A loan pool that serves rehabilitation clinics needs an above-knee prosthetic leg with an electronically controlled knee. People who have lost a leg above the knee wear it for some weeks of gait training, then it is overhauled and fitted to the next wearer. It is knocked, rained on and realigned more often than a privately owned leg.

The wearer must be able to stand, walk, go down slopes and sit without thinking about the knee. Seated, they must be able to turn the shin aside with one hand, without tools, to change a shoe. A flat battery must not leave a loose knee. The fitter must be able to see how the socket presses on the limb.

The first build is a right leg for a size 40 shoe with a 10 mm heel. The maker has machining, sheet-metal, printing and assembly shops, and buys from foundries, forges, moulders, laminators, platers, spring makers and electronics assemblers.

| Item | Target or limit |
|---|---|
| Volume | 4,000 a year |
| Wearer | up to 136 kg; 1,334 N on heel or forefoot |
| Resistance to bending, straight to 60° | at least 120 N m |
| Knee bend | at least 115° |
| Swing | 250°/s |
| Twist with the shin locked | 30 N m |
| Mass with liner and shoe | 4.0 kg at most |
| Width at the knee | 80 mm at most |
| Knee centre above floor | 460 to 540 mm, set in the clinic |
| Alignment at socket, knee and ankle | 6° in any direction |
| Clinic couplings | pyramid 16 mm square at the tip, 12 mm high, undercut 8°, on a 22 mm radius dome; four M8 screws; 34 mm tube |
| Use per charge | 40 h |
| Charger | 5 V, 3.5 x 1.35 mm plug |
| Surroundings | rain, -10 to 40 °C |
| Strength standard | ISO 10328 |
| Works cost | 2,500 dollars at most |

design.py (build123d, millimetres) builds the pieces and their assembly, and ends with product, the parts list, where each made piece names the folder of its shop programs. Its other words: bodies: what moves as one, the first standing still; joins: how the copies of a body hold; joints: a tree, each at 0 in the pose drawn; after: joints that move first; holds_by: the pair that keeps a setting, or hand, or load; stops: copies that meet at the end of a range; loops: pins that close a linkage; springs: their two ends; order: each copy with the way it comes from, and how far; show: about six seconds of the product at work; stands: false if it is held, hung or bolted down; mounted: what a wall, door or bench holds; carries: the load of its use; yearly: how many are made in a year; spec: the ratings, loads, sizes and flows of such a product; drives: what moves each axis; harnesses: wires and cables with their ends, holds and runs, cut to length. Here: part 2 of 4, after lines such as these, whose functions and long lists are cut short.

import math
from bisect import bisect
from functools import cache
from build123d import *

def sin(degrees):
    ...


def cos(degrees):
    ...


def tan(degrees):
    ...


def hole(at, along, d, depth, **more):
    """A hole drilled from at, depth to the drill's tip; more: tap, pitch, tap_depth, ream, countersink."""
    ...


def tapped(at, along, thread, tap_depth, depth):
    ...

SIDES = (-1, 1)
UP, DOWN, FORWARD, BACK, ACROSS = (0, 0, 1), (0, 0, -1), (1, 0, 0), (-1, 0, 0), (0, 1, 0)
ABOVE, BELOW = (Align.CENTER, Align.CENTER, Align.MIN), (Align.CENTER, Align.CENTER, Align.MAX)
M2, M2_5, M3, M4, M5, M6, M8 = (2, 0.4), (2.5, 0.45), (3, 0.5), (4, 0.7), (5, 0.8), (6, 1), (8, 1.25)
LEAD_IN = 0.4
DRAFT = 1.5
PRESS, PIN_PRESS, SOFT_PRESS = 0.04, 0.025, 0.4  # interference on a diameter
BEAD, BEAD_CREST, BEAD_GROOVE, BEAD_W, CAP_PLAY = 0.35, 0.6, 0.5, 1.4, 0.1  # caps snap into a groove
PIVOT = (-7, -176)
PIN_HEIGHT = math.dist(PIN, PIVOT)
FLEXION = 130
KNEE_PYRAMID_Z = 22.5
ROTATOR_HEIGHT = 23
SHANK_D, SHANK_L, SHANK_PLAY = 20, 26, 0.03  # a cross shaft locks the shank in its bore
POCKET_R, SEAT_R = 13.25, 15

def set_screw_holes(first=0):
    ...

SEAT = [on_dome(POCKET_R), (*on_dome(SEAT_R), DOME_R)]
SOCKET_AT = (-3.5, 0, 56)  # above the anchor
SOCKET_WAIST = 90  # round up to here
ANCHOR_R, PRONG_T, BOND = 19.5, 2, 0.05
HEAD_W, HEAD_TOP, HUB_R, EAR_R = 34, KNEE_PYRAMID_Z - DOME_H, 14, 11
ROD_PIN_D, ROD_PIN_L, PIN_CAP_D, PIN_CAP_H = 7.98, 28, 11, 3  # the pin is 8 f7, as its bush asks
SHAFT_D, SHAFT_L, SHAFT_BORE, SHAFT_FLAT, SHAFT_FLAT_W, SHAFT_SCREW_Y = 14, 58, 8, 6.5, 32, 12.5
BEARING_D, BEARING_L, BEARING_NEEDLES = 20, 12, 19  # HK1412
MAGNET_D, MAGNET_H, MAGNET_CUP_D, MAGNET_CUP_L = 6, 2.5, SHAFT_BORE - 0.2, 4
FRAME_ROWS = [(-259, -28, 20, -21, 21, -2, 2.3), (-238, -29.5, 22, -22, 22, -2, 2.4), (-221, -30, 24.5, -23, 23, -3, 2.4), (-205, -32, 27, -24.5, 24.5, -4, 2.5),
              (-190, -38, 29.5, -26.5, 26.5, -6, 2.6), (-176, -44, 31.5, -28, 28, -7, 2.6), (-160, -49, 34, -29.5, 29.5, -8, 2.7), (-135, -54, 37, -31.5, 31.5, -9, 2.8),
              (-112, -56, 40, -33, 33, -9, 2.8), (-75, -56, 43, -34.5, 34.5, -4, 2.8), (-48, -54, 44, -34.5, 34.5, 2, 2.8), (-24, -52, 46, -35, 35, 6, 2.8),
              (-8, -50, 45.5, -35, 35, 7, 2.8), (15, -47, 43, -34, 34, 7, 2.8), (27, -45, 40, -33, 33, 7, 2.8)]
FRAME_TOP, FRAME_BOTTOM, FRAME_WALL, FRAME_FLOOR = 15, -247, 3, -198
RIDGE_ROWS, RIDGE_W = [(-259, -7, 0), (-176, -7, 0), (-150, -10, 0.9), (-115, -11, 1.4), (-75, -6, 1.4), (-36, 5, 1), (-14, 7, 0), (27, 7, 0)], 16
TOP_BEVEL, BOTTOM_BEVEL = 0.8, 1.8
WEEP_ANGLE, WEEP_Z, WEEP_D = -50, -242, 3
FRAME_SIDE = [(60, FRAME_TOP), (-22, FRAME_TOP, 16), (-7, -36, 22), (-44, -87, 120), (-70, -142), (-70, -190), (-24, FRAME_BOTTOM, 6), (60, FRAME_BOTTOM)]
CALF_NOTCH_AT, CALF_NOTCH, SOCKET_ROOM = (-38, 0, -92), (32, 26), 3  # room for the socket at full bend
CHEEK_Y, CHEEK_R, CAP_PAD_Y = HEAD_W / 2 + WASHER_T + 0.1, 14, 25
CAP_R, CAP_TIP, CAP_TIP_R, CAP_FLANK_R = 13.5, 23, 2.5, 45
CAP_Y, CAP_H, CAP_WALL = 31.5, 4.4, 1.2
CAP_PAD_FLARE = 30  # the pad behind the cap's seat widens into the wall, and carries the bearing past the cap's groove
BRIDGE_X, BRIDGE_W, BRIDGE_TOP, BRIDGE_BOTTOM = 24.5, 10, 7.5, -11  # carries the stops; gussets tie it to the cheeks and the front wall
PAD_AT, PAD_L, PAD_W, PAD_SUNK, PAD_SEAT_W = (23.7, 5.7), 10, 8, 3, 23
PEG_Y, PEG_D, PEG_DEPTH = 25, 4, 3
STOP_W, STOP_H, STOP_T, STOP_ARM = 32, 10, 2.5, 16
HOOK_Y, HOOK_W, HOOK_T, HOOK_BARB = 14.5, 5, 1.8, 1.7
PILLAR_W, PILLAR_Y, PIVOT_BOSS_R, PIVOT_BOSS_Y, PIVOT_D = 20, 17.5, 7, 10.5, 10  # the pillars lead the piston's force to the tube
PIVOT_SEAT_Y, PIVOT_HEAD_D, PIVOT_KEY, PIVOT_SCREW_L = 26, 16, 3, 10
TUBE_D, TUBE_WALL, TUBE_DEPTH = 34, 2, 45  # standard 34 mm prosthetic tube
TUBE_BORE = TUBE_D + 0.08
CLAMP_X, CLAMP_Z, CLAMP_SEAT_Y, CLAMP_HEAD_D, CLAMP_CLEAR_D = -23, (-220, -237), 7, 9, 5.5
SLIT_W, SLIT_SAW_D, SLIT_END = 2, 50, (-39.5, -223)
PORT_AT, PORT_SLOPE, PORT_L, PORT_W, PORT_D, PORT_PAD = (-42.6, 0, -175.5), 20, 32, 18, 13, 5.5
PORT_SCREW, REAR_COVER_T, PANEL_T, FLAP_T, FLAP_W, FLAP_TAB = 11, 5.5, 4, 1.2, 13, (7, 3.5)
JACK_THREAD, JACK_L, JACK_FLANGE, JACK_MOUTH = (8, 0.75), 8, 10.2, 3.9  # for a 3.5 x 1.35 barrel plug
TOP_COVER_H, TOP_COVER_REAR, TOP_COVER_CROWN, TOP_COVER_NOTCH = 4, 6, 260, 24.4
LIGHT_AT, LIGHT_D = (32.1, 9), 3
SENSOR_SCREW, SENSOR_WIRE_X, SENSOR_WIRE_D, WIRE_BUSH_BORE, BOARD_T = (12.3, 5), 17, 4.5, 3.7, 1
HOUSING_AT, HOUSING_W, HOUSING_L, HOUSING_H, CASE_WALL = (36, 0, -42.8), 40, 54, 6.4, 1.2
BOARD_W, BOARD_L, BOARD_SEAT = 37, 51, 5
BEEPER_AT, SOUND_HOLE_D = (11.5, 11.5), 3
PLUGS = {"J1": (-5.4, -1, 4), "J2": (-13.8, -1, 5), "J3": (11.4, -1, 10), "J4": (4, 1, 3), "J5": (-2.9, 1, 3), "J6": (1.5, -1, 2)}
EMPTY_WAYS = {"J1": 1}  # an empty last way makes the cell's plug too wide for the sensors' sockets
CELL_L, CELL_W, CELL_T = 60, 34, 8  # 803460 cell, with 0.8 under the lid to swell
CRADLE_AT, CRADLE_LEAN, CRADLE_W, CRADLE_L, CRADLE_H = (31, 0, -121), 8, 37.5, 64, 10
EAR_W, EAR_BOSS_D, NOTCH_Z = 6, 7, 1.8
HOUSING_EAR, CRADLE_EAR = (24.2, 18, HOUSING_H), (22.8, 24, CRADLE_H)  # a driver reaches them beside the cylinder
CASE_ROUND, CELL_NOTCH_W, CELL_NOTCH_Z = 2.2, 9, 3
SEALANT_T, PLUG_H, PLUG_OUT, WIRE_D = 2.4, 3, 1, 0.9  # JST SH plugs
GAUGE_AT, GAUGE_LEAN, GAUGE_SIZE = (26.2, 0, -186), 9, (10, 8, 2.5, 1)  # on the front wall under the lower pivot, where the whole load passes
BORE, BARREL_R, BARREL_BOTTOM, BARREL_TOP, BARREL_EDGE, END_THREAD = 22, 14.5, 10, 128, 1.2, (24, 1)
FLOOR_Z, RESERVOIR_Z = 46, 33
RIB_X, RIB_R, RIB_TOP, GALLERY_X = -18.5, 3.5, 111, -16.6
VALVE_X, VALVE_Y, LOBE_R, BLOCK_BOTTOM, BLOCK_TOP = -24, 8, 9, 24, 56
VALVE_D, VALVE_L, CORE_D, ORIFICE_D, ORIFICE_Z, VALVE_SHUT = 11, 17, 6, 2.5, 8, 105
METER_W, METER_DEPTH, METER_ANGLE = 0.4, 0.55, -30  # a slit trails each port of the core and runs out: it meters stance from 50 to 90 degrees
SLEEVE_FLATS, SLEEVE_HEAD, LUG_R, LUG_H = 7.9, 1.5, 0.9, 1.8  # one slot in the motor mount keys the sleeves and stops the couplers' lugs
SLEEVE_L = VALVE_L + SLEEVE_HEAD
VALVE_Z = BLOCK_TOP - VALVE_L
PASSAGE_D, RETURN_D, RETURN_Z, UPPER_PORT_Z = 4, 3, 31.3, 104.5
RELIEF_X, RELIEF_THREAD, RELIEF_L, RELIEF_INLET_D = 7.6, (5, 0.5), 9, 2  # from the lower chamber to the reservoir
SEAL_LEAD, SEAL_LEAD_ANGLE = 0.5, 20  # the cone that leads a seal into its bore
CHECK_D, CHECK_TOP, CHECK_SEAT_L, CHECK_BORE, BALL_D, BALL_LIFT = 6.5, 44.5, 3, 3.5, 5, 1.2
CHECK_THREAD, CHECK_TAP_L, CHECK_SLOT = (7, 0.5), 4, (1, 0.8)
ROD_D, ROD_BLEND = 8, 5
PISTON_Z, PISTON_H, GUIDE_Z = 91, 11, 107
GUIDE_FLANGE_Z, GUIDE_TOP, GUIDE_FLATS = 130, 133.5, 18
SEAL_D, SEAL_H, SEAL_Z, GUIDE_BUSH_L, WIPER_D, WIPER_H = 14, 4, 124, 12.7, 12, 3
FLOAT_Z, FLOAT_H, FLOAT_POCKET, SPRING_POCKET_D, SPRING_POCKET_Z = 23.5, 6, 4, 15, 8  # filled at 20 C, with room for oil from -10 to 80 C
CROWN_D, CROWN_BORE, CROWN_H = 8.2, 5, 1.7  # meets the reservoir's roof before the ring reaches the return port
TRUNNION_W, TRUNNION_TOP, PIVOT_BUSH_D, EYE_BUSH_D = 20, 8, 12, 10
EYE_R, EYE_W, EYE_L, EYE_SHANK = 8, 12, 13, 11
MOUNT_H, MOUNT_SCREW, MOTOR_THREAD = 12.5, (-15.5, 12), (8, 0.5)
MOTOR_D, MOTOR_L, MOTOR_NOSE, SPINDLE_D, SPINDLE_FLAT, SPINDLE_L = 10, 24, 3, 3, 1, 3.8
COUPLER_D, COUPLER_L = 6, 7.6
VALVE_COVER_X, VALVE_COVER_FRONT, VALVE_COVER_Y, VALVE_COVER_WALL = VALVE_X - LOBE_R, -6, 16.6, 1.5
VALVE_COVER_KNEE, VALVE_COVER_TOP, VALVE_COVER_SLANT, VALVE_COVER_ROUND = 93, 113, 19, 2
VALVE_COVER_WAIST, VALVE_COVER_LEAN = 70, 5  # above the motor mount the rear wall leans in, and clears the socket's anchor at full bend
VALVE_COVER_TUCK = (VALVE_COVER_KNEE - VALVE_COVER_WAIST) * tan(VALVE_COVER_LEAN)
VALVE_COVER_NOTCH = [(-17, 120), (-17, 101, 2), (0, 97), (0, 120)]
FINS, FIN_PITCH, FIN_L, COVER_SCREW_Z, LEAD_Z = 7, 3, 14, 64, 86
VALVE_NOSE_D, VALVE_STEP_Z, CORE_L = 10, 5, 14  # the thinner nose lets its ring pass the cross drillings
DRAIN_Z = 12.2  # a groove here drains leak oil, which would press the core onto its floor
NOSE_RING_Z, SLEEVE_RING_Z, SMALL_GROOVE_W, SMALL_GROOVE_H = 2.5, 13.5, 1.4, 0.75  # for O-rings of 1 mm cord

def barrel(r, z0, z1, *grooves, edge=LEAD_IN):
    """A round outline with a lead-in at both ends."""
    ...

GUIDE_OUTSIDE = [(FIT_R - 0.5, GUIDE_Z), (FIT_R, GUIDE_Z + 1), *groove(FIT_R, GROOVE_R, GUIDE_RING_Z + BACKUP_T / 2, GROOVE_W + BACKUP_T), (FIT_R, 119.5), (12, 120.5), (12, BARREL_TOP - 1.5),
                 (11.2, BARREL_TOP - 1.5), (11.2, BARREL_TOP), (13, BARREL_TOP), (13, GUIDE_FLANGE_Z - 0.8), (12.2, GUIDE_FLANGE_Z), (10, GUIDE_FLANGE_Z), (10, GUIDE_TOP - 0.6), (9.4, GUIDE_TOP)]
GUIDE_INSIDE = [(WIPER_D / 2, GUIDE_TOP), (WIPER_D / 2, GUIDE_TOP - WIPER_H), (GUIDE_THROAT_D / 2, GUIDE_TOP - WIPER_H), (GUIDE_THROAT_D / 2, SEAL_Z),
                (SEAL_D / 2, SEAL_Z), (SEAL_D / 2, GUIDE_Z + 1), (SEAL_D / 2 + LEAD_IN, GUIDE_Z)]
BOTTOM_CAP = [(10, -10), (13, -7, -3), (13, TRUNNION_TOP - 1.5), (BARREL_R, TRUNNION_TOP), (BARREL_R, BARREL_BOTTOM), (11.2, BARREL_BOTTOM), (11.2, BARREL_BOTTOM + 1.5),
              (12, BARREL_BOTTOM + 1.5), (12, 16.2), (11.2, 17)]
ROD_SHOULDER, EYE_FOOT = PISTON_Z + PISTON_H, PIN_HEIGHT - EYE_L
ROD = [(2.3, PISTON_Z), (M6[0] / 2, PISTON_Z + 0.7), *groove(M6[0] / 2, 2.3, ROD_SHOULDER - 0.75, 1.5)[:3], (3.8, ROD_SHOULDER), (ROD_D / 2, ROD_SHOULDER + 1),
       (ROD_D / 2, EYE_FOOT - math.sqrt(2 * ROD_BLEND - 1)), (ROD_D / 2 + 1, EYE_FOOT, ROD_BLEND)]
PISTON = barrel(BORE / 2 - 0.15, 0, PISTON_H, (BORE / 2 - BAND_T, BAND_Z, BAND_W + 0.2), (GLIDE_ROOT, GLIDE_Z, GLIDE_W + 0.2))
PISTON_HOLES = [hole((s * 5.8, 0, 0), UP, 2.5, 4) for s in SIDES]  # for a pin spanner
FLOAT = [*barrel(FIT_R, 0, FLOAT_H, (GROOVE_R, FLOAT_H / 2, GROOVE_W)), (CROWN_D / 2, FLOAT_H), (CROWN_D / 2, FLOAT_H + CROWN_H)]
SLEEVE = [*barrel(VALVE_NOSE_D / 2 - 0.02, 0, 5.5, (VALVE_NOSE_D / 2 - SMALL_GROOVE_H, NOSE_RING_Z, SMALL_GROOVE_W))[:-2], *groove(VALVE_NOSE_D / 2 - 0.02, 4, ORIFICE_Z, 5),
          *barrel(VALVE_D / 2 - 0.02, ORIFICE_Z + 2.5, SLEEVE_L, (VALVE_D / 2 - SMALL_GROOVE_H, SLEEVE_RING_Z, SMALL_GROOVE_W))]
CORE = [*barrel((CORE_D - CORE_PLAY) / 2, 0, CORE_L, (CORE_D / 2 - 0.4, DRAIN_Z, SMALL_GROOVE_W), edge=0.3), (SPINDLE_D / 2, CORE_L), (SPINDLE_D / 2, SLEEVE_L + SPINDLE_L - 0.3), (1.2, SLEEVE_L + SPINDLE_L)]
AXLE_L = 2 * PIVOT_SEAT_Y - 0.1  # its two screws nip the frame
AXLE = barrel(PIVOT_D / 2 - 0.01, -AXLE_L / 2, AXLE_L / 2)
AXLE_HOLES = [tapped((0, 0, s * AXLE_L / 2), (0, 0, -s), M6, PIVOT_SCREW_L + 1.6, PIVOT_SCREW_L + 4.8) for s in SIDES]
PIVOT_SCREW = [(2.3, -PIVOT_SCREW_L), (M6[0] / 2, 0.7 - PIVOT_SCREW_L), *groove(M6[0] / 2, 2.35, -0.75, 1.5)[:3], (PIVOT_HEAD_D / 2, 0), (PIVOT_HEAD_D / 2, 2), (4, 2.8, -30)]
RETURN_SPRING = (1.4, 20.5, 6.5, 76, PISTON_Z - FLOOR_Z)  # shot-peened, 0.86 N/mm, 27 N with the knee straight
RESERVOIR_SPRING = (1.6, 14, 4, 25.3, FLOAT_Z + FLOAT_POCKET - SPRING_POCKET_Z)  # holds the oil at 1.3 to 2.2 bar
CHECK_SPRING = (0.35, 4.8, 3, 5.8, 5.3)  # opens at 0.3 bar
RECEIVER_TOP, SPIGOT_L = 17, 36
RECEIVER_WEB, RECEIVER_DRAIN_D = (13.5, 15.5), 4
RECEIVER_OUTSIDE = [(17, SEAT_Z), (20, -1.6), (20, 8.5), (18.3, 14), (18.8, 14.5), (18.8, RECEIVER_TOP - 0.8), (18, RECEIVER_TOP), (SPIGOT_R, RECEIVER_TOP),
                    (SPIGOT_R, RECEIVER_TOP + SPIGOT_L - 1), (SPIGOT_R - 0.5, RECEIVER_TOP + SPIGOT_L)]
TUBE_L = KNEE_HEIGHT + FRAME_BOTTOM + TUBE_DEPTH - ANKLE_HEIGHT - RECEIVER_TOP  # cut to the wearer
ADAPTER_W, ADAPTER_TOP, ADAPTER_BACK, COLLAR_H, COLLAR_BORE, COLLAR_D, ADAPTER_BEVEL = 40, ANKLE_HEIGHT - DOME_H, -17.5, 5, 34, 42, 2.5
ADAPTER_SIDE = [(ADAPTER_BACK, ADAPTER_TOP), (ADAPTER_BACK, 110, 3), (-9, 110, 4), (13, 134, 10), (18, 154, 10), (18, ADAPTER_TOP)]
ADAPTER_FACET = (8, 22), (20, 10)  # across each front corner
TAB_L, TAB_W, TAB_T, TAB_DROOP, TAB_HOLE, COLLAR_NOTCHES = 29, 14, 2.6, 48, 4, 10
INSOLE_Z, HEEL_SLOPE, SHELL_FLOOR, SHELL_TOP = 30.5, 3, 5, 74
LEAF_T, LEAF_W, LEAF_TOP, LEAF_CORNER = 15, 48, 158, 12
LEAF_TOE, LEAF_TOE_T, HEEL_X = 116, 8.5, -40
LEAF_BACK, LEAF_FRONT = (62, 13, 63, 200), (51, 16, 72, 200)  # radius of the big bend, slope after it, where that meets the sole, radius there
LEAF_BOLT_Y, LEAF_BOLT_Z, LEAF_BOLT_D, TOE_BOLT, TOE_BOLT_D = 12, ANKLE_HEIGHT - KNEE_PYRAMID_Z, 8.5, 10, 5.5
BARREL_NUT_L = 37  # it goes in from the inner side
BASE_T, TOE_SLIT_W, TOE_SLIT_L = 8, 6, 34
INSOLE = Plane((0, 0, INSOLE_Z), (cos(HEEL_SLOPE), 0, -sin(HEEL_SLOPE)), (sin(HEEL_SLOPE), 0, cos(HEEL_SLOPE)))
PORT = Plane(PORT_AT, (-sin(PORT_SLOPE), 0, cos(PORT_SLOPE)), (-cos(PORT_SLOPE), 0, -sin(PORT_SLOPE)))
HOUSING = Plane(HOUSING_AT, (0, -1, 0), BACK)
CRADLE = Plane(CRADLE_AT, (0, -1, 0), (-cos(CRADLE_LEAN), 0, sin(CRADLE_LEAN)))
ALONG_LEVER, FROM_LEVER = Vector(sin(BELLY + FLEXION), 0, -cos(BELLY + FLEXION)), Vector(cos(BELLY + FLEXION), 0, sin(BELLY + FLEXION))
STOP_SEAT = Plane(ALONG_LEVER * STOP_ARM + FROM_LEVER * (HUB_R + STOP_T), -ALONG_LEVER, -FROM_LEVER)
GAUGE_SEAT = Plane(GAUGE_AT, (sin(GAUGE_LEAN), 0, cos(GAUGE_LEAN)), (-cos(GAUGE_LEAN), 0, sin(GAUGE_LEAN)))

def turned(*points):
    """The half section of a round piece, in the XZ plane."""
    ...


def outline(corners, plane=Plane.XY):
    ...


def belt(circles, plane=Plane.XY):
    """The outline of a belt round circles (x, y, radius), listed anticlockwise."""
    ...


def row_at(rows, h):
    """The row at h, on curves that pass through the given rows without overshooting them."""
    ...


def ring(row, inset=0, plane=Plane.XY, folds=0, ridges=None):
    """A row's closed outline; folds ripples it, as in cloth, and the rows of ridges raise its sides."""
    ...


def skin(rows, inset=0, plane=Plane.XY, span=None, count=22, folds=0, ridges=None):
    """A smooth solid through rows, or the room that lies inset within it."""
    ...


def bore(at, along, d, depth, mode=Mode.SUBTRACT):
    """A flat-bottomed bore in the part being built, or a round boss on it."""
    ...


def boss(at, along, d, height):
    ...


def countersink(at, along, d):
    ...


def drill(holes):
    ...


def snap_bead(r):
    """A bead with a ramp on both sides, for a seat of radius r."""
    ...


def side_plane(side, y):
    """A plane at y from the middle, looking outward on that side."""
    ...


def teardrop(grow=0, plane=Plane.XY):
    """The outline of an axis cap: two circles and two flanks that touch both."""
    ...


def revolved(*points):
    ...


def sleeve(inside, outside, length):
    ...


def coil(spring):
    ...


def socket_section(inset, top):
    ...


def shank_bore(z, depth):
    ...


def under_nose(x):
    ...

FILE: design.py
def make_magnet_cup():
    with BuildPart() as cup:
        Cylinder(MAGNET_CUP_D / 2, MAGNET_CUP_L, align=BELOW)
        chamfer(cup.edges().sort_by(Axis.Z)[0], 1)
        bore((0, 0, 0), DOWN, MAGNET_D + BOND, MAGNET_H)
    return cup.part


def make_pin_cap():
    with BuildPart() as cap:
        Cylinder(PIN_CAP_D / 2 - CAP_PLAY, PIN_CAP_H, align=ABOVE)
        chamfer(cap.edges().sort_by(Axis.Z)[-1], 0.3)
        snap_bead(PIN_CAP_D / 2)
        bore((0, 0, 0), UP, PIN_CAP_D - 2 * CAP_WALL, PIN_CAP_H - CAP_WALL)
    return cap.part


# ---------------------------------------------------------------- Frame

def ears(plane, at):
    return [plane.from_local_coords((s * at[0], *at[1:])) for s in SIDES]


CLAMP_HOLES = [tapped((CLAMP_X, CLAMP_SEAT_Y, z), (0, -1, 0), M5, 27, 30) for z in CLAMP_Z]
SENSOR_HOLES = [tapped((SENSOR_SCREW[0], CAP_Y, s * SENSOR_SCREW[1]), (0, -1, 0), M2, 4.6, 6) for s in SIDES]
SENSOR_WIRE_HOLE = hole((SENSOR_WIRE_X, CAP_Y, 0), (0, -1, 0), SENSOR_WIRE_D, 9)
PEG_HOLES = [hole((BRIDGE_X, s * PEG_Y, BRIDGE_TOP), DOWN, PEG_D - 0.2, PEG_DEPTH + 2.5, ream=PEG_D - 0.02) for s in SIDES]
WEEP_HOLE = hole((24 * cos(WEEP_ANGLE), 24 * sin(WEEP_ANGLE), WEEP_Z), (-cos(WEEP_ANGLE), -sin(WEEP_ANGLE), 0), WEEP_D, 10)
PORT_HOLES = [tapped(PORT.from_local_coords((s * PORT_SCREW, 0, 0)), -PORT.z_dir, M2_5, 7, 8.5) for s in SIDES]
INNER_HOLES = [tapped(STOP_SEAT.origin, FROM_LEVER, M3, 10.5, 12.5),
               *[tapped(at, -plane.z_dir, M2_5, 6, 7.5) for plane, ear in ((HOUSING, HOUSING_EAR), (CRADLE, CRADLE_EAR)) for at in ears(plane, ear)]]


@cache
def frame_skin():
    return skin(FRAME_ROWS, ridges=RIDGE_ROWS)


def rim_bevel(z, outward, size):
    """The ring that a bevel takes off the frame's rim at z; outward is 1 at the top and -1 at the bottom."""
    row = row_at(FRAME_ROWS, z)[1:]
    low, high = [z - outward * (size + 1.5), *row], [z + outward * 0.5, *row]
    return Solid.make_loft([ring(low, -3), ring(high, -3)]) - Solid.make_loft([ring(low, -1.5), ring(high, size + 0.5)])


def bridge_section(stock=0):
    """Level on top for the nose, and slanted behind for the flexion stop."""
    rear, front, seat = BRIDGE_X - BRIDGE_W / 2, BRIDGE_X + BRIDGE_W / 2, HUB_R + STOP_T - stock
    slant = [((seat - BRIDGE_BOTTOM * FROM_LEVER.Z) / FROM_LEVER.X, BRIDGE_BOTTOM), (rear, (seat - rear * FROM_LEVER.X) / FROM_LEVER.Z)]
    return outline([(rear, BRIDGE_TOP + stock), (front, BRIDGE_TOP + stock), (front, BRIDGE_BOTTOM, 1), *slant], Plane.XZ)


@cache
def frame_room(stock=0):
    """The frame's inside, less the bosses that stand in it; stock is left on the cheeks and the bridge."""
    with BuildPart() as room:
        add(skin(FRAME_ROWS, FRAME_WALL, span=(FRAME_FLOOR, FRAME_TOP + 5), count=17))
        extrude(bridge_section(), 2 * CAP_Y, both=True, mode=Mode.SUBTRACT)
        if stock:
            extrude(bridge_section(stock), HEAD_W / 2, both=True, mode=Mode.SUBTRACT)
        with BuildSketch(GAUGE_SEAT):
            RectangleRounded(GAUGE_SIZE[0] + 4, GAUGE_SIZE[1] + 4, 2)
        extrude(amount=-FRAME_WALL, mode=Mode.SUBTRACT)
        under_lead = -SENSOR_WIRE_D / 2 - 0.75
        gusset = [(BRIDGE_X + 2, BRIDGE_TOP), (2 * BRIDGE_X, BRIDGE_TOP), (2 * BRIDGE_X, BRIDGE_BOTTOM), (0, -CHEEK_R - 1), (0, under_lead), (BRIDGE_X + 2, under_lead)]
        for s in SIDES:
            extrude(outline(gusset, Plane.XZ.offset(-s * CHEEK_Y)), 20, dir=(0, s, 0), mode=Mode.SUBTRACT)
            extrude(teardrop(1, side_plane(s, CAP_PAD_Y)), 10, taper=-CAP_PAD_FLARE, mode=Mode.SUBTRACT)
            bore((0, s * (CHEEK_Y - stock), 0), (0, s, 0), 2 * CHEEK_R, 15)
            bore((PIVOT[0], s * PIVOT_BOSS_Y, PIVOT[1]), (0, s, 0), 2 * PIVOT_BOSS_R, 15)
            with BuildSketch(Plane((PIVOT[0], s * PILLAR_Y, FRAME_FLOOR), UP, (0, s, 0))):
                SlotCenterPoint((0, 0), (PIVOT[1] - FRAME_FLOOR, 0), PILLAR_W)
            extrude(amount=15, mode=Mode.SUBTRACT)
        for h in INNER_HOLES[1:]:
            bore(h["at"], h["along"], EAR_BOSS_D, 18)
        with BuildSketch(PORT.offset(-PORT_PAD)):
            SlotOverall(PORT_L + 2, PORT_W + 2)
        extrude(amount=10, mode=Mode.SUBTRACT)
    return room.part


def calf_notch():
    """Squares off the rear wall where the slanted opening runs out of it."""
    with BuildPart(mode=Mode.PRIVATE) as notch:
        with BuildSketch(Plane(CALF_NOTCH_AT, UP, BACK)):
            Ellipse(*CALF_NOTCH)
        extrude(amount=25)
    return notch.part


def bent_socket():
    """The room that the socket takes at full bend."""
    form = Solid.revolve(socket_section(-SOCKET_ROOM, SOCKET_WAIST).face(), 360, Axis.Z)
    return Rot(0, -FLEXION, 0) * Pos(0, 0, KNEE_PYRAMID_Z + ROTATOR_HEIGHT) * Pos(SOCKET_AT) * form


def make_frame():
    outside, room, bevels = frame_skin(), frame_room(), [rim_bevel(FRAME_TOP, 1, TOP_BEVEL), rim_bevel(FRAME_BOTTOM, -1, BOTTOM_BEVEL)]
    with BuildPart() as frame:
        add(outside)
        extrude(outline(FRAME_SIDE, Plane.XZ), 2 * CAP_Y, both=True, mode=Mode.INTERSECT)
        add(bevels, mode=Mode.SUBTRACT)
        add(room, mode=Mode.SUBTRACT)
        add(calf_notch(), mode=Mode.SUBTRACT)
        add(bent_socket(), mode=Mode.SUBTRACT)
        for s in SIDES:
            out = (0, s, 0)
            extrude(teardrop(0, side_plane(s, CAP_Y)), 10, mode=Mode.SUBTRACT)
            bore((0, s * CAP_Y, 0), out, 2 * (CAP_R + BEAD_GROOVE), BEAD_W)
            bore((0, 0, 0), out, BEARING_D - PRESS, CAP_Y)
            countersink((0, s * CAP_Y, 0), (0, -s, 0), BEARING_D + 2 * LEAD_IN)
            bore((PIVOT[0], 0, PIVOT[1]), out, PIVOT_D, PIVOT_SEAT_Y)
            countersink((PIVOT[0], s * PIVOT_SEAT_Y, PIVOT[1]), (0, -s, 0), PIVOT_D + 2 * LEAD_IN)
            bore((PIVOT[0], s * PIVOT_SEAT_Y, PIVOT[1]), out, PIVOT_HEAD_D + 0.5, 10)
        # Tube clamp
        bore((0, 0, FRAME_BOTTOM), UP, TUBE_BORE, TUBE_DEPTH)
        bore((0, 0, FRAME_BOTTOM), UP, TUBE_D - 2 * TUBE_WALL, FRAME_FLOOR - FRAME_BOTTOM + 1)
        countersink((0, 0, FRAME_BOTTOM), UP, TUBE_D + 2 * LEAD_IN)
        with BuildSketch(Plane.XZ):
            SlotCenterPoint((SLIT_END[0], FRAME_BOTTOM), SLIT_END, SLIT_SAW_D)
        extrude(amount=SLIT_W / 2, both=True, mode=Mode.SUBTRACT)
        for h in CLAMP_HOLES:
            with BuildSketch(Plane(h["at"], BACK, (0, 1, 0))):
                SlotCenterPoint((CLAMP_HEAD_D / 2, 0), (0, 0), CLAMP_HEAD_D)
            extrude(amount=20, mode=Mode.SUBTRACT)
            bore(h["at"], h["along"], CLAMP_CLEAR_D, CLAMP_SEAT_Y)
        # Seat of the extension pads, open at both ends so that they can bulge
        with BuildSketch(Plane.YZ.offset(BRIDGE_X)):
            with Locations((0, BRIDGE_TOP)):
                RectangleRounded(PAD_SEAT_W, 2 * PAD_SUNK, 0.5)
        extrude(amount=BRIDGE_W / 2 + 1, both=True, mode=Mode.SUBTRACT)
        # Charging port
        with BuildSketch(PORT):
            SlotOverall(PORT_L + 0.4, PORT_W + 0.4)
        extrude(amount=10, mode=Mode.SUBTRACT)
        bore(PORT.origin, -PORT.z_dir, PORT_D, PORT_PAD + 1)
        drill([*CLAMP_HOLES, *SENSOR_HOLES, SENSOR_WIRE_HOLE, *PEG_HOLES, *PORT_HOLES, *INNER_HOLES, WEEP_HOLE])
    return frame.part


def make_axis_cap():
    with BuildPart() as cap:
        extrude(teardrop(-CAP_PLAY), CAP_H)
        fillet(cap.edges().group_by(Axis.Z)[-1], 2)
        snap_bead(CAP_R)
        with BuildPart(mode=Mode.SUBTRACT) as room:
            extrude(teardrop(-CAP_WALL), CAP_H - CAP_WALL)
            fillet(room.edges().group_by(Axis.Z)[-1], 0.8)
        extrude(teardrop(-2.2, Plane.XY.offset(CAP_H)), 0.4)
    return cap.part


def cover_hook():
    """Catches under the bridge, past its rounded corner; a driver pushes it free from behind."""
    x, z = BRIDGE_X + BRIDGE_W / 2, BRIDGE_BOTTOM - 0.3
    side = [(x + 0.2, FRAME_TOP), (x + 0.2, z), (x - HOOK_BARB, z), (x - HOOK_BARB, z - 0.6), (x + 0.4, z - 3.5), (x + HOOK_T, z - 3.5), (x + HOOK_T + 0.4, FRAME_TOP)]
    front = [(-HOOK_W / 2, FRAME_TOP), (0.3 - HOOK_W / 2, z - 3.5), (HOOK_W / 2 - 0.3, z - 3.5), (HOOK_W / 2, FRAME_TOP)]
    with BuildPart() as hook:
        extrude(outline(side, Plane.XZ), HOOK_W, both=True)
        extrude(outline(front, Plane.YZ), 2 * x, mode=Mode.INTERSECT)
    return hook.part


def make_top_cover():
    rim, hook = row_at(FRAME_ROWS, FRAME_TOP), cover_hook()
    with BuildPart() as cover:
        add(Solid.make_loft([ring([FRAME_TOP + rise, *rim[1:]], inset) for rise, inset in ((0, 1), (2.5, 2.5), (TOP_COVER_H + 0.5, 7))]))
        with Locations((BRIDGE_X, 0, FRAME_TOP + TOP_COVER_H - TOP_COVER_CROWN)):
            Sphere(TOP_COVER_CROWN, rotation=(90, 0, 0), mode=Mode.INTERSECT)
        gap = CHEEK_Y - 0.3
        half = [(TOP_COVER_REAR, 40), (TOP_COVER_REAR + 6, gap), (TOP_COVER_NOTCH, gap, 0.5)]
        plan = outline([*half, *[(c[0], -c[1], *c[2:]) for c in half[::-1]], (60, -40), (60, 40)], Plane.XY.offset(FRAME_TOP))
        extrude(plan, 2 * TOP_COVER_H, taper=1, mode=Mode.INTERSECT)
        top = FRAME_TOP + TOP_COVER_H
        bevel = [(TOP_COVER_NOTCH - 1, top - 2.2), (TOP_COVER_NOTCH + 4, top + 0.8), (TOP_COVER_NOTCH - 1, top + 0.8)]  # clears the rotator's front set screw
        extrude(outline(bevel, Plane.XZ), gap - 0.6, both=True, mode=Mode.SUBTRACT)
        for h in PEG_HOLES:
            boss(h["at"], DOWN, PEG_D + 2 * PRESS, PEG_DEPTH)
            with Locations(h["at"]):
                Cone(PEG_D / 2 + 0.15, PEG_D / 2 + 0.3, FRAME_TOP - BRIDGE_TOP, align=ABOVE)
        chamfer(cover.edges().group_by(Axis.Z)[0], LEAD_IN)
        with Locations(*[(0, s * HOOK_Y, 0) for s in SIDES]):
            add(hook)
        with Locations((*LIGHT_AT, FRAME_TOP)):
            Cone((LIGHT_D + BOND) / 2, (LIGHT_D + BOND) / 2 + TOP_COVER_H * tan(0.7), TOP_COVER_H, align=ABOVE, mode=Mode.SUBTRACT)
    return cover.part


def make_extension_pad():
    with BuildPart() as pad:
        with BuildSketch():
            RectangleRounded(PAD_W, PAD_L, 1)
        extrude(amount=under_nose(PAD_AT[0] - PAD_W / 2) - BRIDGE_TOP + PAD_SUNK, taper=1)
        fillet(pad.edges().group_by(Axis.Z)[-1], 0.5)
    return pad.part


def make_flexion_stop():
    """A hard plate that both ears of the lever meet flat; its screw lies between them. A thicker one shortens the bend."""
    with BuildPart() as stop:
        with BuildSketch():
            RectangleRounded(STOP_H, STOP_W, 1.5)
        extrude(amount=STOP_T, taper=1)
        bore((0, 0, 0), UP, 3.2, STOP_T)
    return stop.part


def make_rear_cover():
    with BuildPart() as cover:
        with BuildSketch():
            SlotOverall(PORT_L, PORT_W)
        extrude(amount=REAR_COVER_T, taper=1)
        fillet(cover.edges().group_by(Axis.Z)[-1], 2)
        with BuildSketch():
            Circle(JACK_THREAD[0] / 2 + 0.2)
            with GridLocations(2 * PORT_SCREW, 0, 2, 1):
                Circle(1.5)
        extrude(amount=REAR_COVER_T, taper=1, mode=Mode.SUBTRACT)
        bore((0, 0, PANEL_T), UP, JACK_FLANGE + 0.4, REAR_COVER_T)
    return cover.part


def make_port_flap():
    with BuildPart() as flap:
        extrude(belt([(0, 0, FLAP_W / 2), (PORT_SCREW, 0, 3.2)]), FLAP_T)
        with BuildSketch(Plane.XY.offset(FLAP_T)):
            with Locations((1.8 - FLAP_W / 2, 0)):
                SlotOverall(FLAP_TAB[0], 1.8, rotation=90)  # a tab for the fingertip
        extrude(amount=FLAP_TAB[1], taper=2)
        fillet(flap.edges().group_by(Axis.Z)[-1], 0.5)
        boss((0, 0, 0), DOWN, JACK_MOUTH + SOFT_PRESS, 1.5)
        chamfer(flap.edges().group_by(Axis.Z)[0], 0.6)
        bore((PORT_SCREW, 0, 0), UP, 2.7, FLAP_T)
    return flap.part


# ---------------------------------------------------------------- Electronics

def tray_form(width, length, height):
    with BuildPart() as form:
        with BuildSketch(Plane.XY.offset(height)):
            RectangleRounded(width, length, 2.8)
        extrude(amount=-height, taper=1)
        fillet(form.edges().group_by(Axis.Z)[0], CASE_ROUND)
    return form.part


def screw_ears(ear, width):
    """An ear on each side of the part being built."""
    x, y, z = ear
    with BuildSketch(Plane.XY.offset(z)) as plan:
        with Locations((0, y)):
            SlotCenterToCenter(2 * x, EAR_W)
            Rectangle(width - CASE_WALL, EAR_W, mode=Mode.SUBTRACT)
        with Locations((-x, y), (x, y)):
            Circle(1.45, mode=Mode.SUBTRACT)
    extrude(plan.sketch, CASE_WALL)

def tray(width, length, height):
    """An open, drafted tray."""
    form = tray_form(width, length, height)
    with BuildPart() as part:
        add(form)
        with BuildPart(mode=Mode.SUBTRACT) as room:
            with BuildSketch(Plane.XY.offset(CASE_WALL)):
                RectangleRounded(width - 2 * CASE_WALL, length - 2 * CASE_WALL, 1.2)
            extrude(amount=height, taper=-1)
            fillet(room.edges().group_by(Axis.Z)[0], CASE_ROUND - CASE_WALL)
    return part.part


def notch_outline(x, edge, width, low, high):
    corners = [(x - width / 2, low), (x + width / 2, low), (x + width / 2 + 0.2, high), (x - width / 2 - 0.2, high)]
    return outline(corners, Plane.XZ.offset(-edge))


def notch(*sizes):
    """A drafted notch from the rim down into a tray's end wall."""
    extrude(notch_outline(*sizes), 2 * CASE_WALL, both=True, mode=Mode.SUBTRACT)


HOUSING_NOTCHES = [*[(-place, end * HOUSING_L / 2, pins + 2, NOTCH_Z, HOUSING_H) for place, end, pins in PLUGS.values()],
                   (-LIGHT_AT[1], HOUSING_L / 2, LIGHT_D + 2.4, NOTCH_Z, HOUSING_H)]
CELL_NOTCH = (0, CRADLE_L / 2, CELL_NOTCH_W, CELL_NOTCH_Z, CRADLE_H)


def sealant(notches, end):
    """A bead that fills the notches of one end wall and covers them."""
    for sizes in notches:
        extrude(notch_outline(*sizes), CASE_WALL - 0.2, dir=(0, -end, 0))
    _, edge, _, low, high = notches[0]
    left, right = min(n[0] - n[2] / 2 for n in notches) - 0.4, max(n[0] + n[2] / 2 for n in notches) + 0.4
    extrude(outline([(left, low - 1, 1), (right, low - 1, 1), (right, high + 1, 1), (left, high + 1, 1)], Plane.XZ.offset(-edge)), SEALANT_T, dir=(0, end, 0))


def plug_seal(end):
    """Sealing compound round the plugs and wires at one end of the board housing."""
    with BuildPart() as seal:
        sealant([n for n in HOUSING_NOTCHES if n[1] * end > 0], end)
        for place, pins, empty in [(place, pins, EMPTY_WAYS.get(reference, 0)) for reference, (place, edge, pins) in PLUGS.items() if edge == end]:
            with Locations((-place, end * HOUSING_L / 2, BOARD_SEAT - PLUG_H / 2)):
                Box(pins + 1.1, 2 * PLUG_OUT, PLUG_H, mode=Mode.SUBTRACT)
                with Locations((-end * empty / 2, 0)):
                    Box(pins - empty, 2 * SEALANT_T, WIRE_D, mode=Mode.SUBTRACT)
        if end > 0:
            bore((-LIGHT_AT[1], 0, HOUSING_AT[0] - LIGHT_AT[0]), ACROSS, LIGHT_D, HOUSING_L)
    return seal.part


def make_upper_seal():
    return plug_seal(1)


def make_lower_seal():
    return plug_seal(-1)


def make_cell_seal():
    with BuildPart() as seal:
        sealant([CELL_NOTCH], 1)
        with Locations((0, CRADLE_L / 2, CASE_WALL + CELL_T / 2)):
            Box(PLUGS["J1"][2] - EMPTY_WAYS["J1"], 2 * SEALANT_T, WIRE_D, mode=Mode.SUBTRACT)
    return seal.part


def make_board_housing():
    shell = tray(HOUSING_W, HOUSING_L, HOUSING_H)
    with BuildPart() as housing:
        add(shell)
        with BuildSketch(Plane.XY.offset(CASE_WALL)):
            with GridLocations(HOUSING_W - 2 * CASE_WALL - 0.4, BOARD_L - 22, 2, 2):
                Rectangle(2, 6)  # ledges for the board
        extrude(amount=BOARD_SEAT - CASE_WALL, taper=1)
        for sizes in HOUSING_NOTCHES:
            notch(*sizes)
        bore((-BEEPER_AT[0], BEEPER_AT[1], 0), UP, SOUND_HOLE_D, CASE_WALL)
    return housing.part


def make_housing_lid():
    with BuildPart() as lid:
        with BuildSketch():
            RectangleRounded(HOUSING_W - 0.2, HOUSING_L - 0.2, 2.7)
        extrude(amount=CASE_WALL)
        with BuildSketch():
            RectangleRounded(BOARD_W + 0.5, BOARD_L + 0.5, 1.2)
            RectangleRounded(BOARD_W - 1.5, BOARD_L - 1.5, 0.5, mode=Mode.SUBTRACT)
        extrude(amount=BOARD_SEAT + BOARD_T - HOUSING_H)  # the lip locates the lid and holds the board down
        screw_ears((*HOUSING_EAR[:2], 0), HOUSING_W)
    return lid.part


def make_main_board():
    with BuildPart() as board:
        with BuildSketch():
            RectangleRounded(BOARD_W, BOARD_L, 1)
        extrude(amount=BOARD_T)
    return board.part


SENSOR_BOARD = [(-7, -8), (11, -8), (15, -7), (20.5, -2.6), (20.5, 2.6), (15, 7), (11, 8), (-7, 8)]


def make_sensor_board():
    with BuildPart() as board:
        extrude(outline(SENSOR_BOARD), BOARD_T)
        for s in SIDES:
            bore((SENSOR_SCREW[0], s * SENSOR_SCREW[1], 0), UP, 2.2, BOARD_T)
    return board.part


def make_battery_cradle():
    shell = tray(CRADLE_W, CRADLE_L, CRADLE_H)
    with BuildPart() as cradle:
        add(shell)
        notch(*CELL_NOTCH)
    return cradle.part


def make_battery_lid():
    with BuildPart() as lid:
        with BuildSketch():
            RectangleRounded(CRADLE_W - 0.2, CRADLE_L - 0.2, 2.7)
        extrude(amount=CASE_WALL)
        with BuildSketch():
            RectangleRounded(CRADLE_W - 2 * CASE_WALL, CRADLE_L - 2 * CASE_WALL, 1.3)
            RectangleRounded(CRADLE_W - 2 * CASE_WALL - 1.6, CRADLE_L - 2 * CASE_WALL - 1.6, 0.5, mode=Mode.SUBTRACT)
        extrude(amount=-0.6)  # the lip locates the lid
        screw_ears((*CRADLE_EAR[:2], 0), CRADLE_W)
    return lid.part


# ---------------------------------------------------------------- Hydraulic unit

BARREL_PLAN = [(0, 0, BARREL_R), (RIB_X, 0, RIB_R)]
BLOCK_PLAN = [(0, 0, BARREL_R), (VALVE_X, VALVE_Y, LOBE_R), (VALVE_X, -VALVE_Y, LOBE_R)]


def through_valve(side, goal, short):
    """A drilling from outside through a valve's ring groove toward goal, a place on the x axis."""
    valve = Vector(VALVE_X, side * VALVE_Y, VALVE_Z + ORIFICE_Z)
    way = Vector(goal, 0, valve.Z) - valve
    return hole(valve - way.normalized() * LOBE_R, way.normalized(), PASSAGE_D, LOBE_R + way.length - short)


CROSS_DRILLINGS = [
    through_valve(-1, 0, 8),  # lower chamber to the flexion valve
    through_valve(1, GALLERY_X, -0.8),  # gallery of the upper chamber to the extension valve
    hole((VALVE_X, -VALVE_Y - LOBE_R, RETURN_Z), (0, 1, 0), PASSAGE_D, 2 * VALVE_Y + LOBE_R + 4),  # joins both valves' outlets
    hole((RIB_X - RIB_R, 0, UPPER_PORT_Z), FORWARD, PASSAGE_D, 14),  # gallery to the upper chamber
]
RETURN = hole((VALVE_X - LOBE_R, 0, RETURN_Z), FORWARD, RETURN_D, 24)  # from the outlets to the reservoir
FILL_PORT, FILL_SEAL = tapped(RETURN["at"], FORWARD, M6, 8.6, 12), (6.7, 11, 1)
GALLERY = hole((GALLERY_X, 0, RIB_TOP), DOWN, PASSAGE_D, 56)
GALLERY_FOOT, GALLERY_MOUTH = hole((GALLERY_X, 0, BARREL_BOTTOM), UP, PASSAGE_D, 48), 7
VALVE_HOLES = [hole((VALVE_X, s * VALVE_Y, BLOCK_TOP), DOWN, VALVE_D - 0.1, VALVE_L - VALVE_STEP_Z + 3.3, ream=VALVE_D) for s in SIDES]
OUTLETS = [hole((VALVE_X, s * VALVE_Y, VALVE_Z), DOWN, PASSAGE_D - 0.2, 10) for s in SIDES]
MOUNT_HOLES = [tapped((MOUNT_SCREW[0], s * MOUNT_SCREW[1], BLOCK_TOP), DOWN, M2_5, 6.3, 7.7) for s in SIDES]
RELIEF_HOLE = tapped((RELIEF_X, 0, RESERVOIR_Z), UP, RELIEF_THREAD, RELIEF_L + 0.9, RELIEF_L + 3.1)
RELIEF_INLET = hole((RELIEF_X, 0, RESERVOIR_Z + RELIEF_L), UP, RELIEF_INLET_D, 5.5)
TOP_THREAD_L, BOTTOM_THREAD_L, THREAD_RUN_OUT = 9, 7, 1.5
# Mouths of the bores that seals enter: place, way in, diameter
SEAL_MOUTHS = [((0, 0, BARREL_TOP - TOP_THREAD_L - THREAD_RUN_OUT), DOWN, BORE), ((0, 0, BARREL_BOTTOM + BOTTOM_THREAD_L + THREAD_RUN_OUT), UP, BORE),
               *[(h["at"], DOWN, VALVE_D) for h in VALVE_HOLES]]


def make_cylinder():
    with BuildPart() as body:
        boss((0, 0, BARREL_BOTTOM), UP, 2 * BARREL_R, BARREL_TOP - BARREL_BOTTOM)
        chamfer(body.edges().sort_by(Axis.Z)[-1], BARREL_EDGE)
        extrude(belt(BARREL_PLAN, Plane.XY.offset(BARREL_BOTTOM)), RIB_TOP - BARREL_BOTTOM)
        extrude(belt(BLOCK_PLAN, Plane.XY.offset(BLOCK_BOTTOM)), BLOCK_TOP - BLOCK_BOTTOM)
        for z, way, floor, thread in ((BARREL_TOP, DOWN, FLOOR_Z, TOP_THREAD_L), (BARREL_BOTTOM, UP, RESERVOIR_Z, BOTTOM_THREAD_L)):
            bore((0, 0, z), way, BORE, abs(z - floor))
            bore((0, 0, z), way, END_THREAD[0] - END_THREAD[1], thread + THREAD_RUN_OUT)
            bore((0, 0, z), way, END_THREAD[0], thread)
        for x in (0, GALLERY_X):
            bore((x, 0, RESERVOIR_Z), UP, CHECK_D, CHECK_TOP - RESERVOIR_Z)
            bore((x, 0, RESERVOIR_Z), UP, CHECK_THREAD[0], CHECK_TAP_L)
        bore((0, 0, CHECK_TOP), UP, PASSAGE_D, FLOOR_Z - CHECK_TOP)
        bore((GALLERY_X, 0, BARREL_BOTTOM), UP, GALLERY_MOUTH, RESERVOIR_Z - BARREL_BOTTOM)
        for s in SIDES:
            bore((VALVE_X, s * VALVE_Y, BLOCK_TOP), DOWN, VALVE_NOSE_D, VALVE_L)
        drill([*VALVE_HOLES, GALLERY, GALLERY_FOOT, *OUTLETS, *CROSS_DRILLINGS, RETURN, FILL_PORT, *MOUNT_HOLES, RELIEF_HOLE, RELIEF_INLET])
        for at, way, d in SEAL_MOUTHS:
            add(Solid.make_cone(d / 2 + SEAL_LEAD, d / 2 - SEAL_LEAD, 2 * SEAL_LEAD / tan(SEAL_LEAD_ANGLE), Plane(at, z_dir=way)), mode=Mode.SUBTRACT)
    return body.part


FOOT_PLUG = barrel(GALLERY_MOUTH / 2 - 0.02, 0, 10)


def make_foot_plug():
    """Bonded in, and backed by the bottom cap's flange; it sees only the reservoir's pressure."""
    return revolved((0, 0), *FOOT_PLUG, (0, FOOT_PLUG[-1][1]))


def make_rod_guide():
    with BuildPart() as guide:
        revolve(turned(*GUIDE_OUTSIDE, *GUIDE_INSIDE), Axis.Z)
        with Locations(*[(0, s * GUIDE_FLATS, GUIDE_FLANGE_Z) for s in SIDES]):
            Box(GUIDE_FLATS, GUIDE_FLATS, GUIDE_TOP - GUIDE_FLANGE_Z, align=ABOVE, mode=Mode.SUBTRACT)
    return guide.part


GUIDE_BUSH = barrel((SEAL_D + PRESS) / 2, 0, GUIDE_BUSH_L)
GUIDE_BUSH_BORE = ROD_D + 0.05
CHECK_SEAT = barrel(CHECK_THREAD[0] / 2, 0, CHECK_SEAT_L, edge=0.3)


def make_guide_bush():
    return revolved((GUIDE_BUSH_BORE / 2, 0), *GUIDE_BUSH, (GUIDE_BUSH_BORE / 2, GUIDE_BUSH_L))


def make_piston():
    with BuildPart() as piston:
        revolve(turned((M6[0] / 2, 0), *PISTON, (M6[0] / 2, PISTON_H)), Axis.Z)
        drill(PISTON_HOLES)
    return piston.part


EYE = Plane.XZ.shift_origin((0, 0, PIN_HEIGHT))
EYE_HOLE = hole(EYE.offset(EYE_W / 2).origin, ACROSS, EYE_BUSH_D - 0.2, EYE_W + 4, ream=EYE_BUSH_D, countersink=EYE_BUSH_D + 2 * LEAD_IN)


def eye_side():
    """The eye's outline, run on a little past its foot."""
    return belt([(0, 0, EYE_R), *[(s * (EYE_SHANK / 2 - 1), -EYE_L - 1, 1) for s in SIDES]], EYE)


def make_piston_rod():
    """In one piece with its eye, which lies on its axis so that the load does not bend it."""
    with BuildPart() as rod:
        extrude(eye_side(), EYE_W / 2, both=True)
        split(bisect_by=Plane.XY.offset(EYE_FOOT))
        revolve(turned((0, PISTON_Z), *ROD, (0, EYE_FOOT)), Axis.Z)
        drill([EYE_HOLE])
    return rod.part


VENT_HOLE = hole((BARREL_R, 0, SPRING_POCKET_Z + 0.4), BACK, 1.5, 9)


def make_bottom_cap():
    top = BOTTOM_CAP[-1][1]
    with BuildPart() as cap:
        revolve(turned((0, BOTTOM_CAP[0][1]), *BOTTOM_CAP, (0, top)), Axis.Z)
        bore((0, 0, top), DOWN, SPRING_POCKET_D, top - SPRING_POCKET_Z)
        with Locations(*[(0, s * TRUNNION_W, TRUNNION_TOP) for s in SIDES]):
            Box(2 * BARREL_R, TRUNNION_W, 2 * BARREL_R, align=BELOW, mode=Mode.SUBTRACT)
        bore((0, -TRUNNION_W / 2, 0), ACROSS, PIVOT_BUSH_D, TRUNNION_W)
        for s in SIDES:
            countersink((0, s * TRUNNION_W / 2, 0), (0, -s, 0), PIVOT_BUSH_D + 2 * LEAD_IN)
        drill([VENT_HOLE])
    return cap.part


def make_reservoir_piston():
    return revolved((0, FLOAT_POCKET), (SPRING_POCKET_D / 2, FLOAT_POCKET), (SPRING_POCKET_D / 2, 0), *FLOAT, (CROWN_BORE / 2, FLOAT_H + CROWN_H), (CROWN_BORE / 2, FLOAT_H), (0, FLOAT_H))


def make_check_seat():
    with BuildPart() as seat:
        revolve(turned((CHECK_BORE / 2, 0), *CHECK_SEAT, (CHECK_BORE / 2, CHECK_SEAT_L)), Axis.Z)
        Box(2 * CHECK_D, *CHECK_SLOT, align=ABOVE, mode=Mode.SUBTRACT)
    return seat.part


def make_return_spring():
    return coil(RETURN_SPRING)


def make_reservoir_spring():
    return coil(RESERVOIR_SPRING)


def make_check_spring():
    return coil(CHECK_SPRING)


ORIFICE = hole((VALVE_D / 2, 0, ORIFICE_Z), BACK, ORIFICE_D, VALVE_D + 1)
CORE_CHANNEL = hole((0, 0, 0), UP, 3.6, DRAIN_Z + 1)
CORE_DRAIN = hole((0, -CORE_D / 2, DRAIN_Z), ACROSS, 1, 2.5)
SLEEVE_BORES = [(SPINDLE_D + 0.1, SLEEVE_L), (SPINDLE_D + 1.6, CORE_L + SMALL_GROOVE_W), (CORE_D, CORE_L + 0.1)]  # diameter and depth
SLEEVE_INSIDE = [(d / 2, z) for (d, top), (_, foot) in zip(SLEEVE_BORES, [*SLEEVE_BORES[1:], (0, 0)]) for z in (top, foot)]


def make_valve_sleeve():
    with BuildPart() as part:
        revolve(turned(*SLEEVE, *SLEEVE_INSIDE), Axis.Z)
        with Locations(*[(s * SLEEVE_FLATS, 0, VALVE_L) for s in SIDES]):
            Box(SLEEVE_FLATS, VALVE_D, SLEEVE_HEAD, align=ABOVE, mode=Mode.SUBTRACT)
        drill([ORIFICE])
    return part.part


def spindle_flat(z, length):
    add(Pos(-SPINDLE_D, SPINDLE_FLAT, z) * Solid.make_box(2 * SPINDLE_D, SPINDLE_D, length), mode=Mode.SUBTRACT)


def make_valve_core():
    with BuildPart() as core:
        revolve(turned((0, 0), *CORE, (0, CORE[-1][1])), Axis.Z)
        spindle_flat(SLEEVE_L, SPINDLE_L)
        with Locations((0, 0, ORIFICE_Z)):
            with PolarLocations(CORE_D - METER_DEPTH, 2, METER_ANGLE):
                Box(CORE_D, CORE_D, METER_W, mode=Mode.SUBTRACT)
        drill([CORE_CHANNEL, ORIFICE, CORE_DRAIN])
    return core.part


MOUNT_SLOT_W, MOUNT_SLOT_H = SLEEVE_FLATS + 0.14, SLEEVE_HEAD + LUG_H + 0.5


def make_coupler():
    """Pressed onto both flats. Its lug meets one wall of the mount's slot with the valve open, where the motor finds its zero, and the other with it shut."""
    reach = MOUNT_SLOT_W / 2 - LUG_R
    with BuildPart() as coupler:
        Cone(COUPLER_D / 2, COUPLER_D / 2 - COUPLER_L * tan(1), COUPLER_L, align=ABOVE)
        extrude(belt([(0, 0, 2 * LUG_R), (reach, reach / tan(VALVE_SHUT / 2), LUG_R)]), LUG_H)
        with BuildSketch():
            Circle(SPINDLE_D / 2 - PIN_PRESS)
            with Locations((0, SPINDLE_FLAT - PIN_PRESS)):
                Rectangle(COUPLER_D, COUPLER_D, align=(Align.CENTER, Align.MIN), mode=Mode.SUBTRACT)
        extrude(amount=COUPLER_L, mode=Mode.SUBTRACT)
    return coupler.part


MOUNT_REAR = VALVE_COVER_X + VALVE_COVER_WALL
MOUNT_HALF = [(MOUNT_REAR, 14.8, 6), (-12.5, 14.8, 1), (-12.5, 9.6, 1)]
MOUNT_PLAN = [*MOUNT_HALF, (-26.2, 0, 4.9), *[(x, -y, r) for x, y, r in MOUNT_HALF[::-1]]]
MOTOR_HOLES = [tapped((VALVE_X, s * VALVE_Y, MOUNT_H), DOWN, MOTOR_THREAD, MOTOR_NOSE + 1, MOUNT_H + 3) for s in SIDES]
MOUNT_BOLT_HOLES = [hole((MOUNT_SCREW[0], s * MOUNT_SCREW[1], MOUNT_H), DOWN, 2.7, MOUNT_H + 2) for s in SIDES]
COVER_SCREW_HOLE = tapped((MOUNT_REAR, 0, COVER_SCREW_Z - BLOCK_TOP), FORWARD, M3, 5.5, 7.2)


def make_motor_mount():
    with BuildPart() as mount:
        extrude(outline(MOUNT_PLAN), MOUNT_H)
        with Locations((VALVE_X, 0, 0)):
            Box(MOUNT_SLOT_W, 2 * VALVE_COVER_Y, MOUNT_SLOT_H, align=ABOVE, mode=Mode.SUBTRACT)
        drill([*MOTOR_HOLES, *MOUNT_BOLT_HOLES, COVER_SCREW_HOLE])
    return mount.part


def valve_cover_form(inset):
    """The valve cover's outer form, or the room within it; it is open to the front and below."""
    rear, front, y, top = VALVE_COVER_X + inset, VALVE_COVER_FRONT + inset, VALVE_COVER_Y - inset, VALVE_COVER_TOP - inset
    spread = (front - rear) * tan(DRAFT)
    shoulder = rear + VALVE_COVER_TUCK + (top - VALVE_COVER_KNEE + inset / 2) * tan(VALVE_COVER_SLANT)
    low = BLOCK_TOP + 0.2 - 2 * inset
    side = [(front, low), (rear - 1, low + spread), (rear - 1, top - (shoulder - rear + 1) / tan(VALVE_COVER_SLANT)), (shoulder, top, VALVE_COVER_ROUND + 1 - inset), (front, top + spread)]

    def plan(z):
        tuck = max(z - VALVE_COVER_WAIST, 0) * tan(VALVE_COVER_LEAN)
        corners = [(rear + tuck, s * (y + tuck * tan(DRAFT)), 7 - inset) for s in SIDES]
        return outline([(front, y + spread), (front, -y - spread), *corners], Plane.XY.offset(z))

    sections = [plan(z) for z in (0, VALVE_COVER_WAIST, BARREL_TOP)]
    with BuildPart() as form:
        loft(sections, ruled=True)
        extrude(outline(side, Plane.XZ), 2 * y, both=True, mode=Mode.INTERSECT)
        crown = form.edges().filter_by(lambda e: e.bounding_box().min.Z > LEAD_Z and e.center().X < front - 0.1)
        fillet(crown.filter_by(lambda e: abs(e.center().Y) > 1 or e.center().Z < VALVE_COVER_KNEE + 1), VALVE_COVER_ROUND - inset)
    return form.part


def make_valve_cover():
    outside, room = valve_cover_form(0), valve_cover_form(VALVE_COVER_WALL)
    slant = Plane((VALVE_COVER_X + VALVE_COVER_TUCK, 0, VALVE_COVER_KNEE), (sin(VALVE_COVER_SLANT), 0, cos(VALVE_COVER_SLANT)), (-cos(VALVE_COVER_SLANT), 0, sin(VALVE_COVER_SLANT)))
    with BuildPart() as cover:
        add(outside)
        add(room, mode=Mode.SUBTRACT)
        extrude(outline(VALVE_COVER_NOTCH, Plane.XZ), 2 * VALVE_COVER_Y, both=True, mode=Mode.SUBTRACT)
        with BuildSketch(slant):
            with Locations((FIN_L / 2 + 3, 0)):
                with GridLocations(0, FIN_PITCH, 1, FINS):
                    SlotOverall(FIN_L, 1.8)
        extrude(amount=-0.7, taper=30, mode=Mode.SUBTRACT)
        with BuildSketch(Plane.XZ):
            with Locations((VALVE_COVER_FRONT, LEAD_Z)):
                Ellipse(7, 4)  # way out for the motors' leads
        extrude(amount=2 * VALVE_COVER_Y, both=True, mode=Mode.SUBTRACT)
        bore((VALVE_COVER_X, 0, COVER_SCREW_Z), FORWARD, 3.4, VALVE_COVER_WALL)
    return cover.part


PIVOT_KEY_HOLE, PIVOT_KEY_DEPTH = hole((0, 0, PIVOT_SCREW[-1][1]), DOWN, PIVOT_KEY, 4), 2.4


def make_pivot_axle():
    with BuildPart() as axle:
        revolve(turned((0, -AXLE_L / 2), *AXLE, (0, AXLE_L / 2)), Axis.Z)
        drill(AXLE_HOLES)
    return axle.part


def make_pivot_screw():
    with BuildPart() as screw:
        revolve(turned((0, PIVOT_SCREW[0][1]), *PIVOT_SCREW, (0, PIVOT_SCREW[-1][1])), Axis.Z)
        drill([PIVOT_KEY_HOLE])
        with BuildSketch(Plane.XY.offset(PIVOT_SCREW[-1][1])):
            RegularPolygon(PIVOT_KEY / 2 + 0.03, 6, major_radius=False)
        extrude(amount=-PIVOT_KEY_DEPTH, mode=Mode.SUBTRACT)
    return screw.part


# ---------------------------------------------------------------- Tube and foot

def make_tube():
    return sleeve(TUBE_D - 2 * TUBE_WALL, TUBE_D, TUBE_L)


def make_tube_receiver():
    low, high = RECEIVER_WEB
    with BuildPart() as receiver:
        revolve(turned(*SEAT, *RECEIVER_OUTSIDE, (POCKET_R, RECEIVER_TOP + SPIGOT_L), (POCKET_R, high), (0, high), (0, low), (POCKET_R, low)), Axis.Z)
        bore((0, 0, low), UP, RECEIVER_DRAIN_D, high - low)
        drill(set_screw_holes())
    return receiver.part


ADAPTER_HOLES = [hole((ADAPTER_BACK, s * LEAF_BOLT_Y, LEAF_BOLT_Z), FORWARD, LEAF_BOLT_D, -ADAPTER_BACK) for s in SIDES]
BARREL_NUT = barrel(SHAFT_D / 2 - 0.01, -BARREL_NUT_L / 2, BARREL_NUT_L / 2)
BARREL_NUT_HOLES = [tapped((-SHAFT_D / 2, 0, s * LEAF_BOLT_Y), FORWARD, M8, SHAFT_D + 3, SHAFT_D + 7) for s in SIDES]


def make_barrel_nut():
    """Takes both leaf screws, and pins the foot's pyramid."""
    with BuildPart() as nut:
        revolve(turned((0, -BARREL_NUT_L / 2), *BARREL_NUT, (0, BARREL_NUT_L / 2)), Axis.Z)
        drill(BARREL_NUT_HOLES)
    return nut.part


def make_foot_adapter():
    with BuildPart() as adapter:
        extrude(outline(ADAPTER_SIDE, Plane.XZ), ADAPTER_W / 2, both=True)
        chamfer([e for face in adapter.faces().filter_by(Axis.Y) for e in face.edges()], ADAPTER_BEVEL)
        split(bisect_by=Plane.XY.offset(ADAPTER_TOP - COLLAR_H), keep=Keep.BOTTOM)
        for s in SIDES:
            extrude(outline([(x, s * y) for x, y in (*ADAPTER_FACET, (ADAPTER_W, ADAPTER_W))]), ADAPTER_TOP, mode=Mode.SUBTRACT)
        boss((0, 0, ADAPTER_TOP), DOWN, COLLAR_BORE, COLLAR_H)
        shank_bore(ADAPTER_TOP, SHANK_L + 0.5)
        bore((0, -BARREL_NUT_L / 2, LEAF_BOLT_Z), ACROSS, SHAFT_D, ADAPTER_W)
        countersink((0, ADAPTER_W / 2, LEAF_BOLT_Z), (0, -1, 0), SHAFT_D + 2 * LEAD_IN)
        drill(ADAPTER_HOLES)
    return adapter.part


def collar_underside():
    """The underside of the collar and of its drooping tab, in y and z."""
    return [(COLLAR_D, 0), (-COLLAR_D / 2, 0), (-COLLAR_D / 2 - 2 * TAB_L * cos(TAB_DROOP), -2 * TAB_L * sin(TAB_DROOP))]


def make_collar():
    reach, height, rise = COLLAR_D / 2 + TAB_L * cos(TAB_DROOP), COLLAR_H - 1, TAB_T / cos(TAB_DROOP)
    under, below = collar_underside(), Plane.XY.offset(-TAB_L)
    with BuildPart() as collar:
        extrude(outline([*under, *[(y, z + rise) for y, z in under[::-1]]], Plane.YZ), TAB_W, both=True)
        extrude(outline([(-TAB_W / 2, 0), (-TAB_W / 2, -reach, 2), (TAB_W / 2, -reach, 2), (TAB_W / 2, 0)], below), TAB_L + COLLAR_H, taper=0.7, mode=Mode.INTERSECT)
        Cone(COLLAR_D / 2, COLLAR_D / 2 - height * tan(DRAFT), height, align=ABOVE)
        bore((0, 0, 0), UP, COLLAR_BORE - 2 * SOFT_PRESS, height)
        countersink((0, 0, height), DOWN, COLLAR_BORE + 2.4)
        with BuildSketch(Plane.XY.offset(height)):
            with PolarLocations(COLLAR_D / 2 - 1, COLLAR_NOTCHES):
                Rectangle(8, 1.4)
        extrude(amount=-0.8, taper=10, mode=Mode.SUBTRACT)
        with BuildSketch(below):
            with Locations((0, 6 - reach)):
                SlotOverall(TAB_HOLE, 0.8 * TAB_HOLE)
        extrude(amount=TAB_L, taper=-0.7, mode=Mode.SUBTRACT)
    return collar.part


def on_base(x, height):
    """A point of the side view, x along the base leaf and height above its underside."""
    at = INSOLE.from_local_coords((x, 0, SHELL_FLOOR + height))
    return at.X, at.Z


def leaf_line(x, height, bend, slope, meets, blend):
    """Corners of one face of the main leaf: down its upright at x, and along the base leaf at that height to the toe."""
    sole = on_base(meets, height)
    return [(x, LEAF_TOP), (x, sole[1] + (sole[0] - x) * tan(slope), bend), (*sole, blend), on_base(LEAF_TOE, height)]


LEAF_UNDERSIDE = leaf_line(ADAPTER_BACK - LEAF_T, BASE_T, *LEAF_BACK)
LEAF_SIDE = [*LEAF_UNDERSIDE, *leaf_line(ADAPTER_BACK, BASE_T + LEAF_TOE_T, *LEAF_FRONT)[::-1]]

TOE_HOLES = [tapped((LEAF_TOE - TOE_BOLT, s * LEAF_BOLT_Y, BASE_T), DOWN, M5, BASE_T + 2, BASE_T + 5) for s in SIDES]
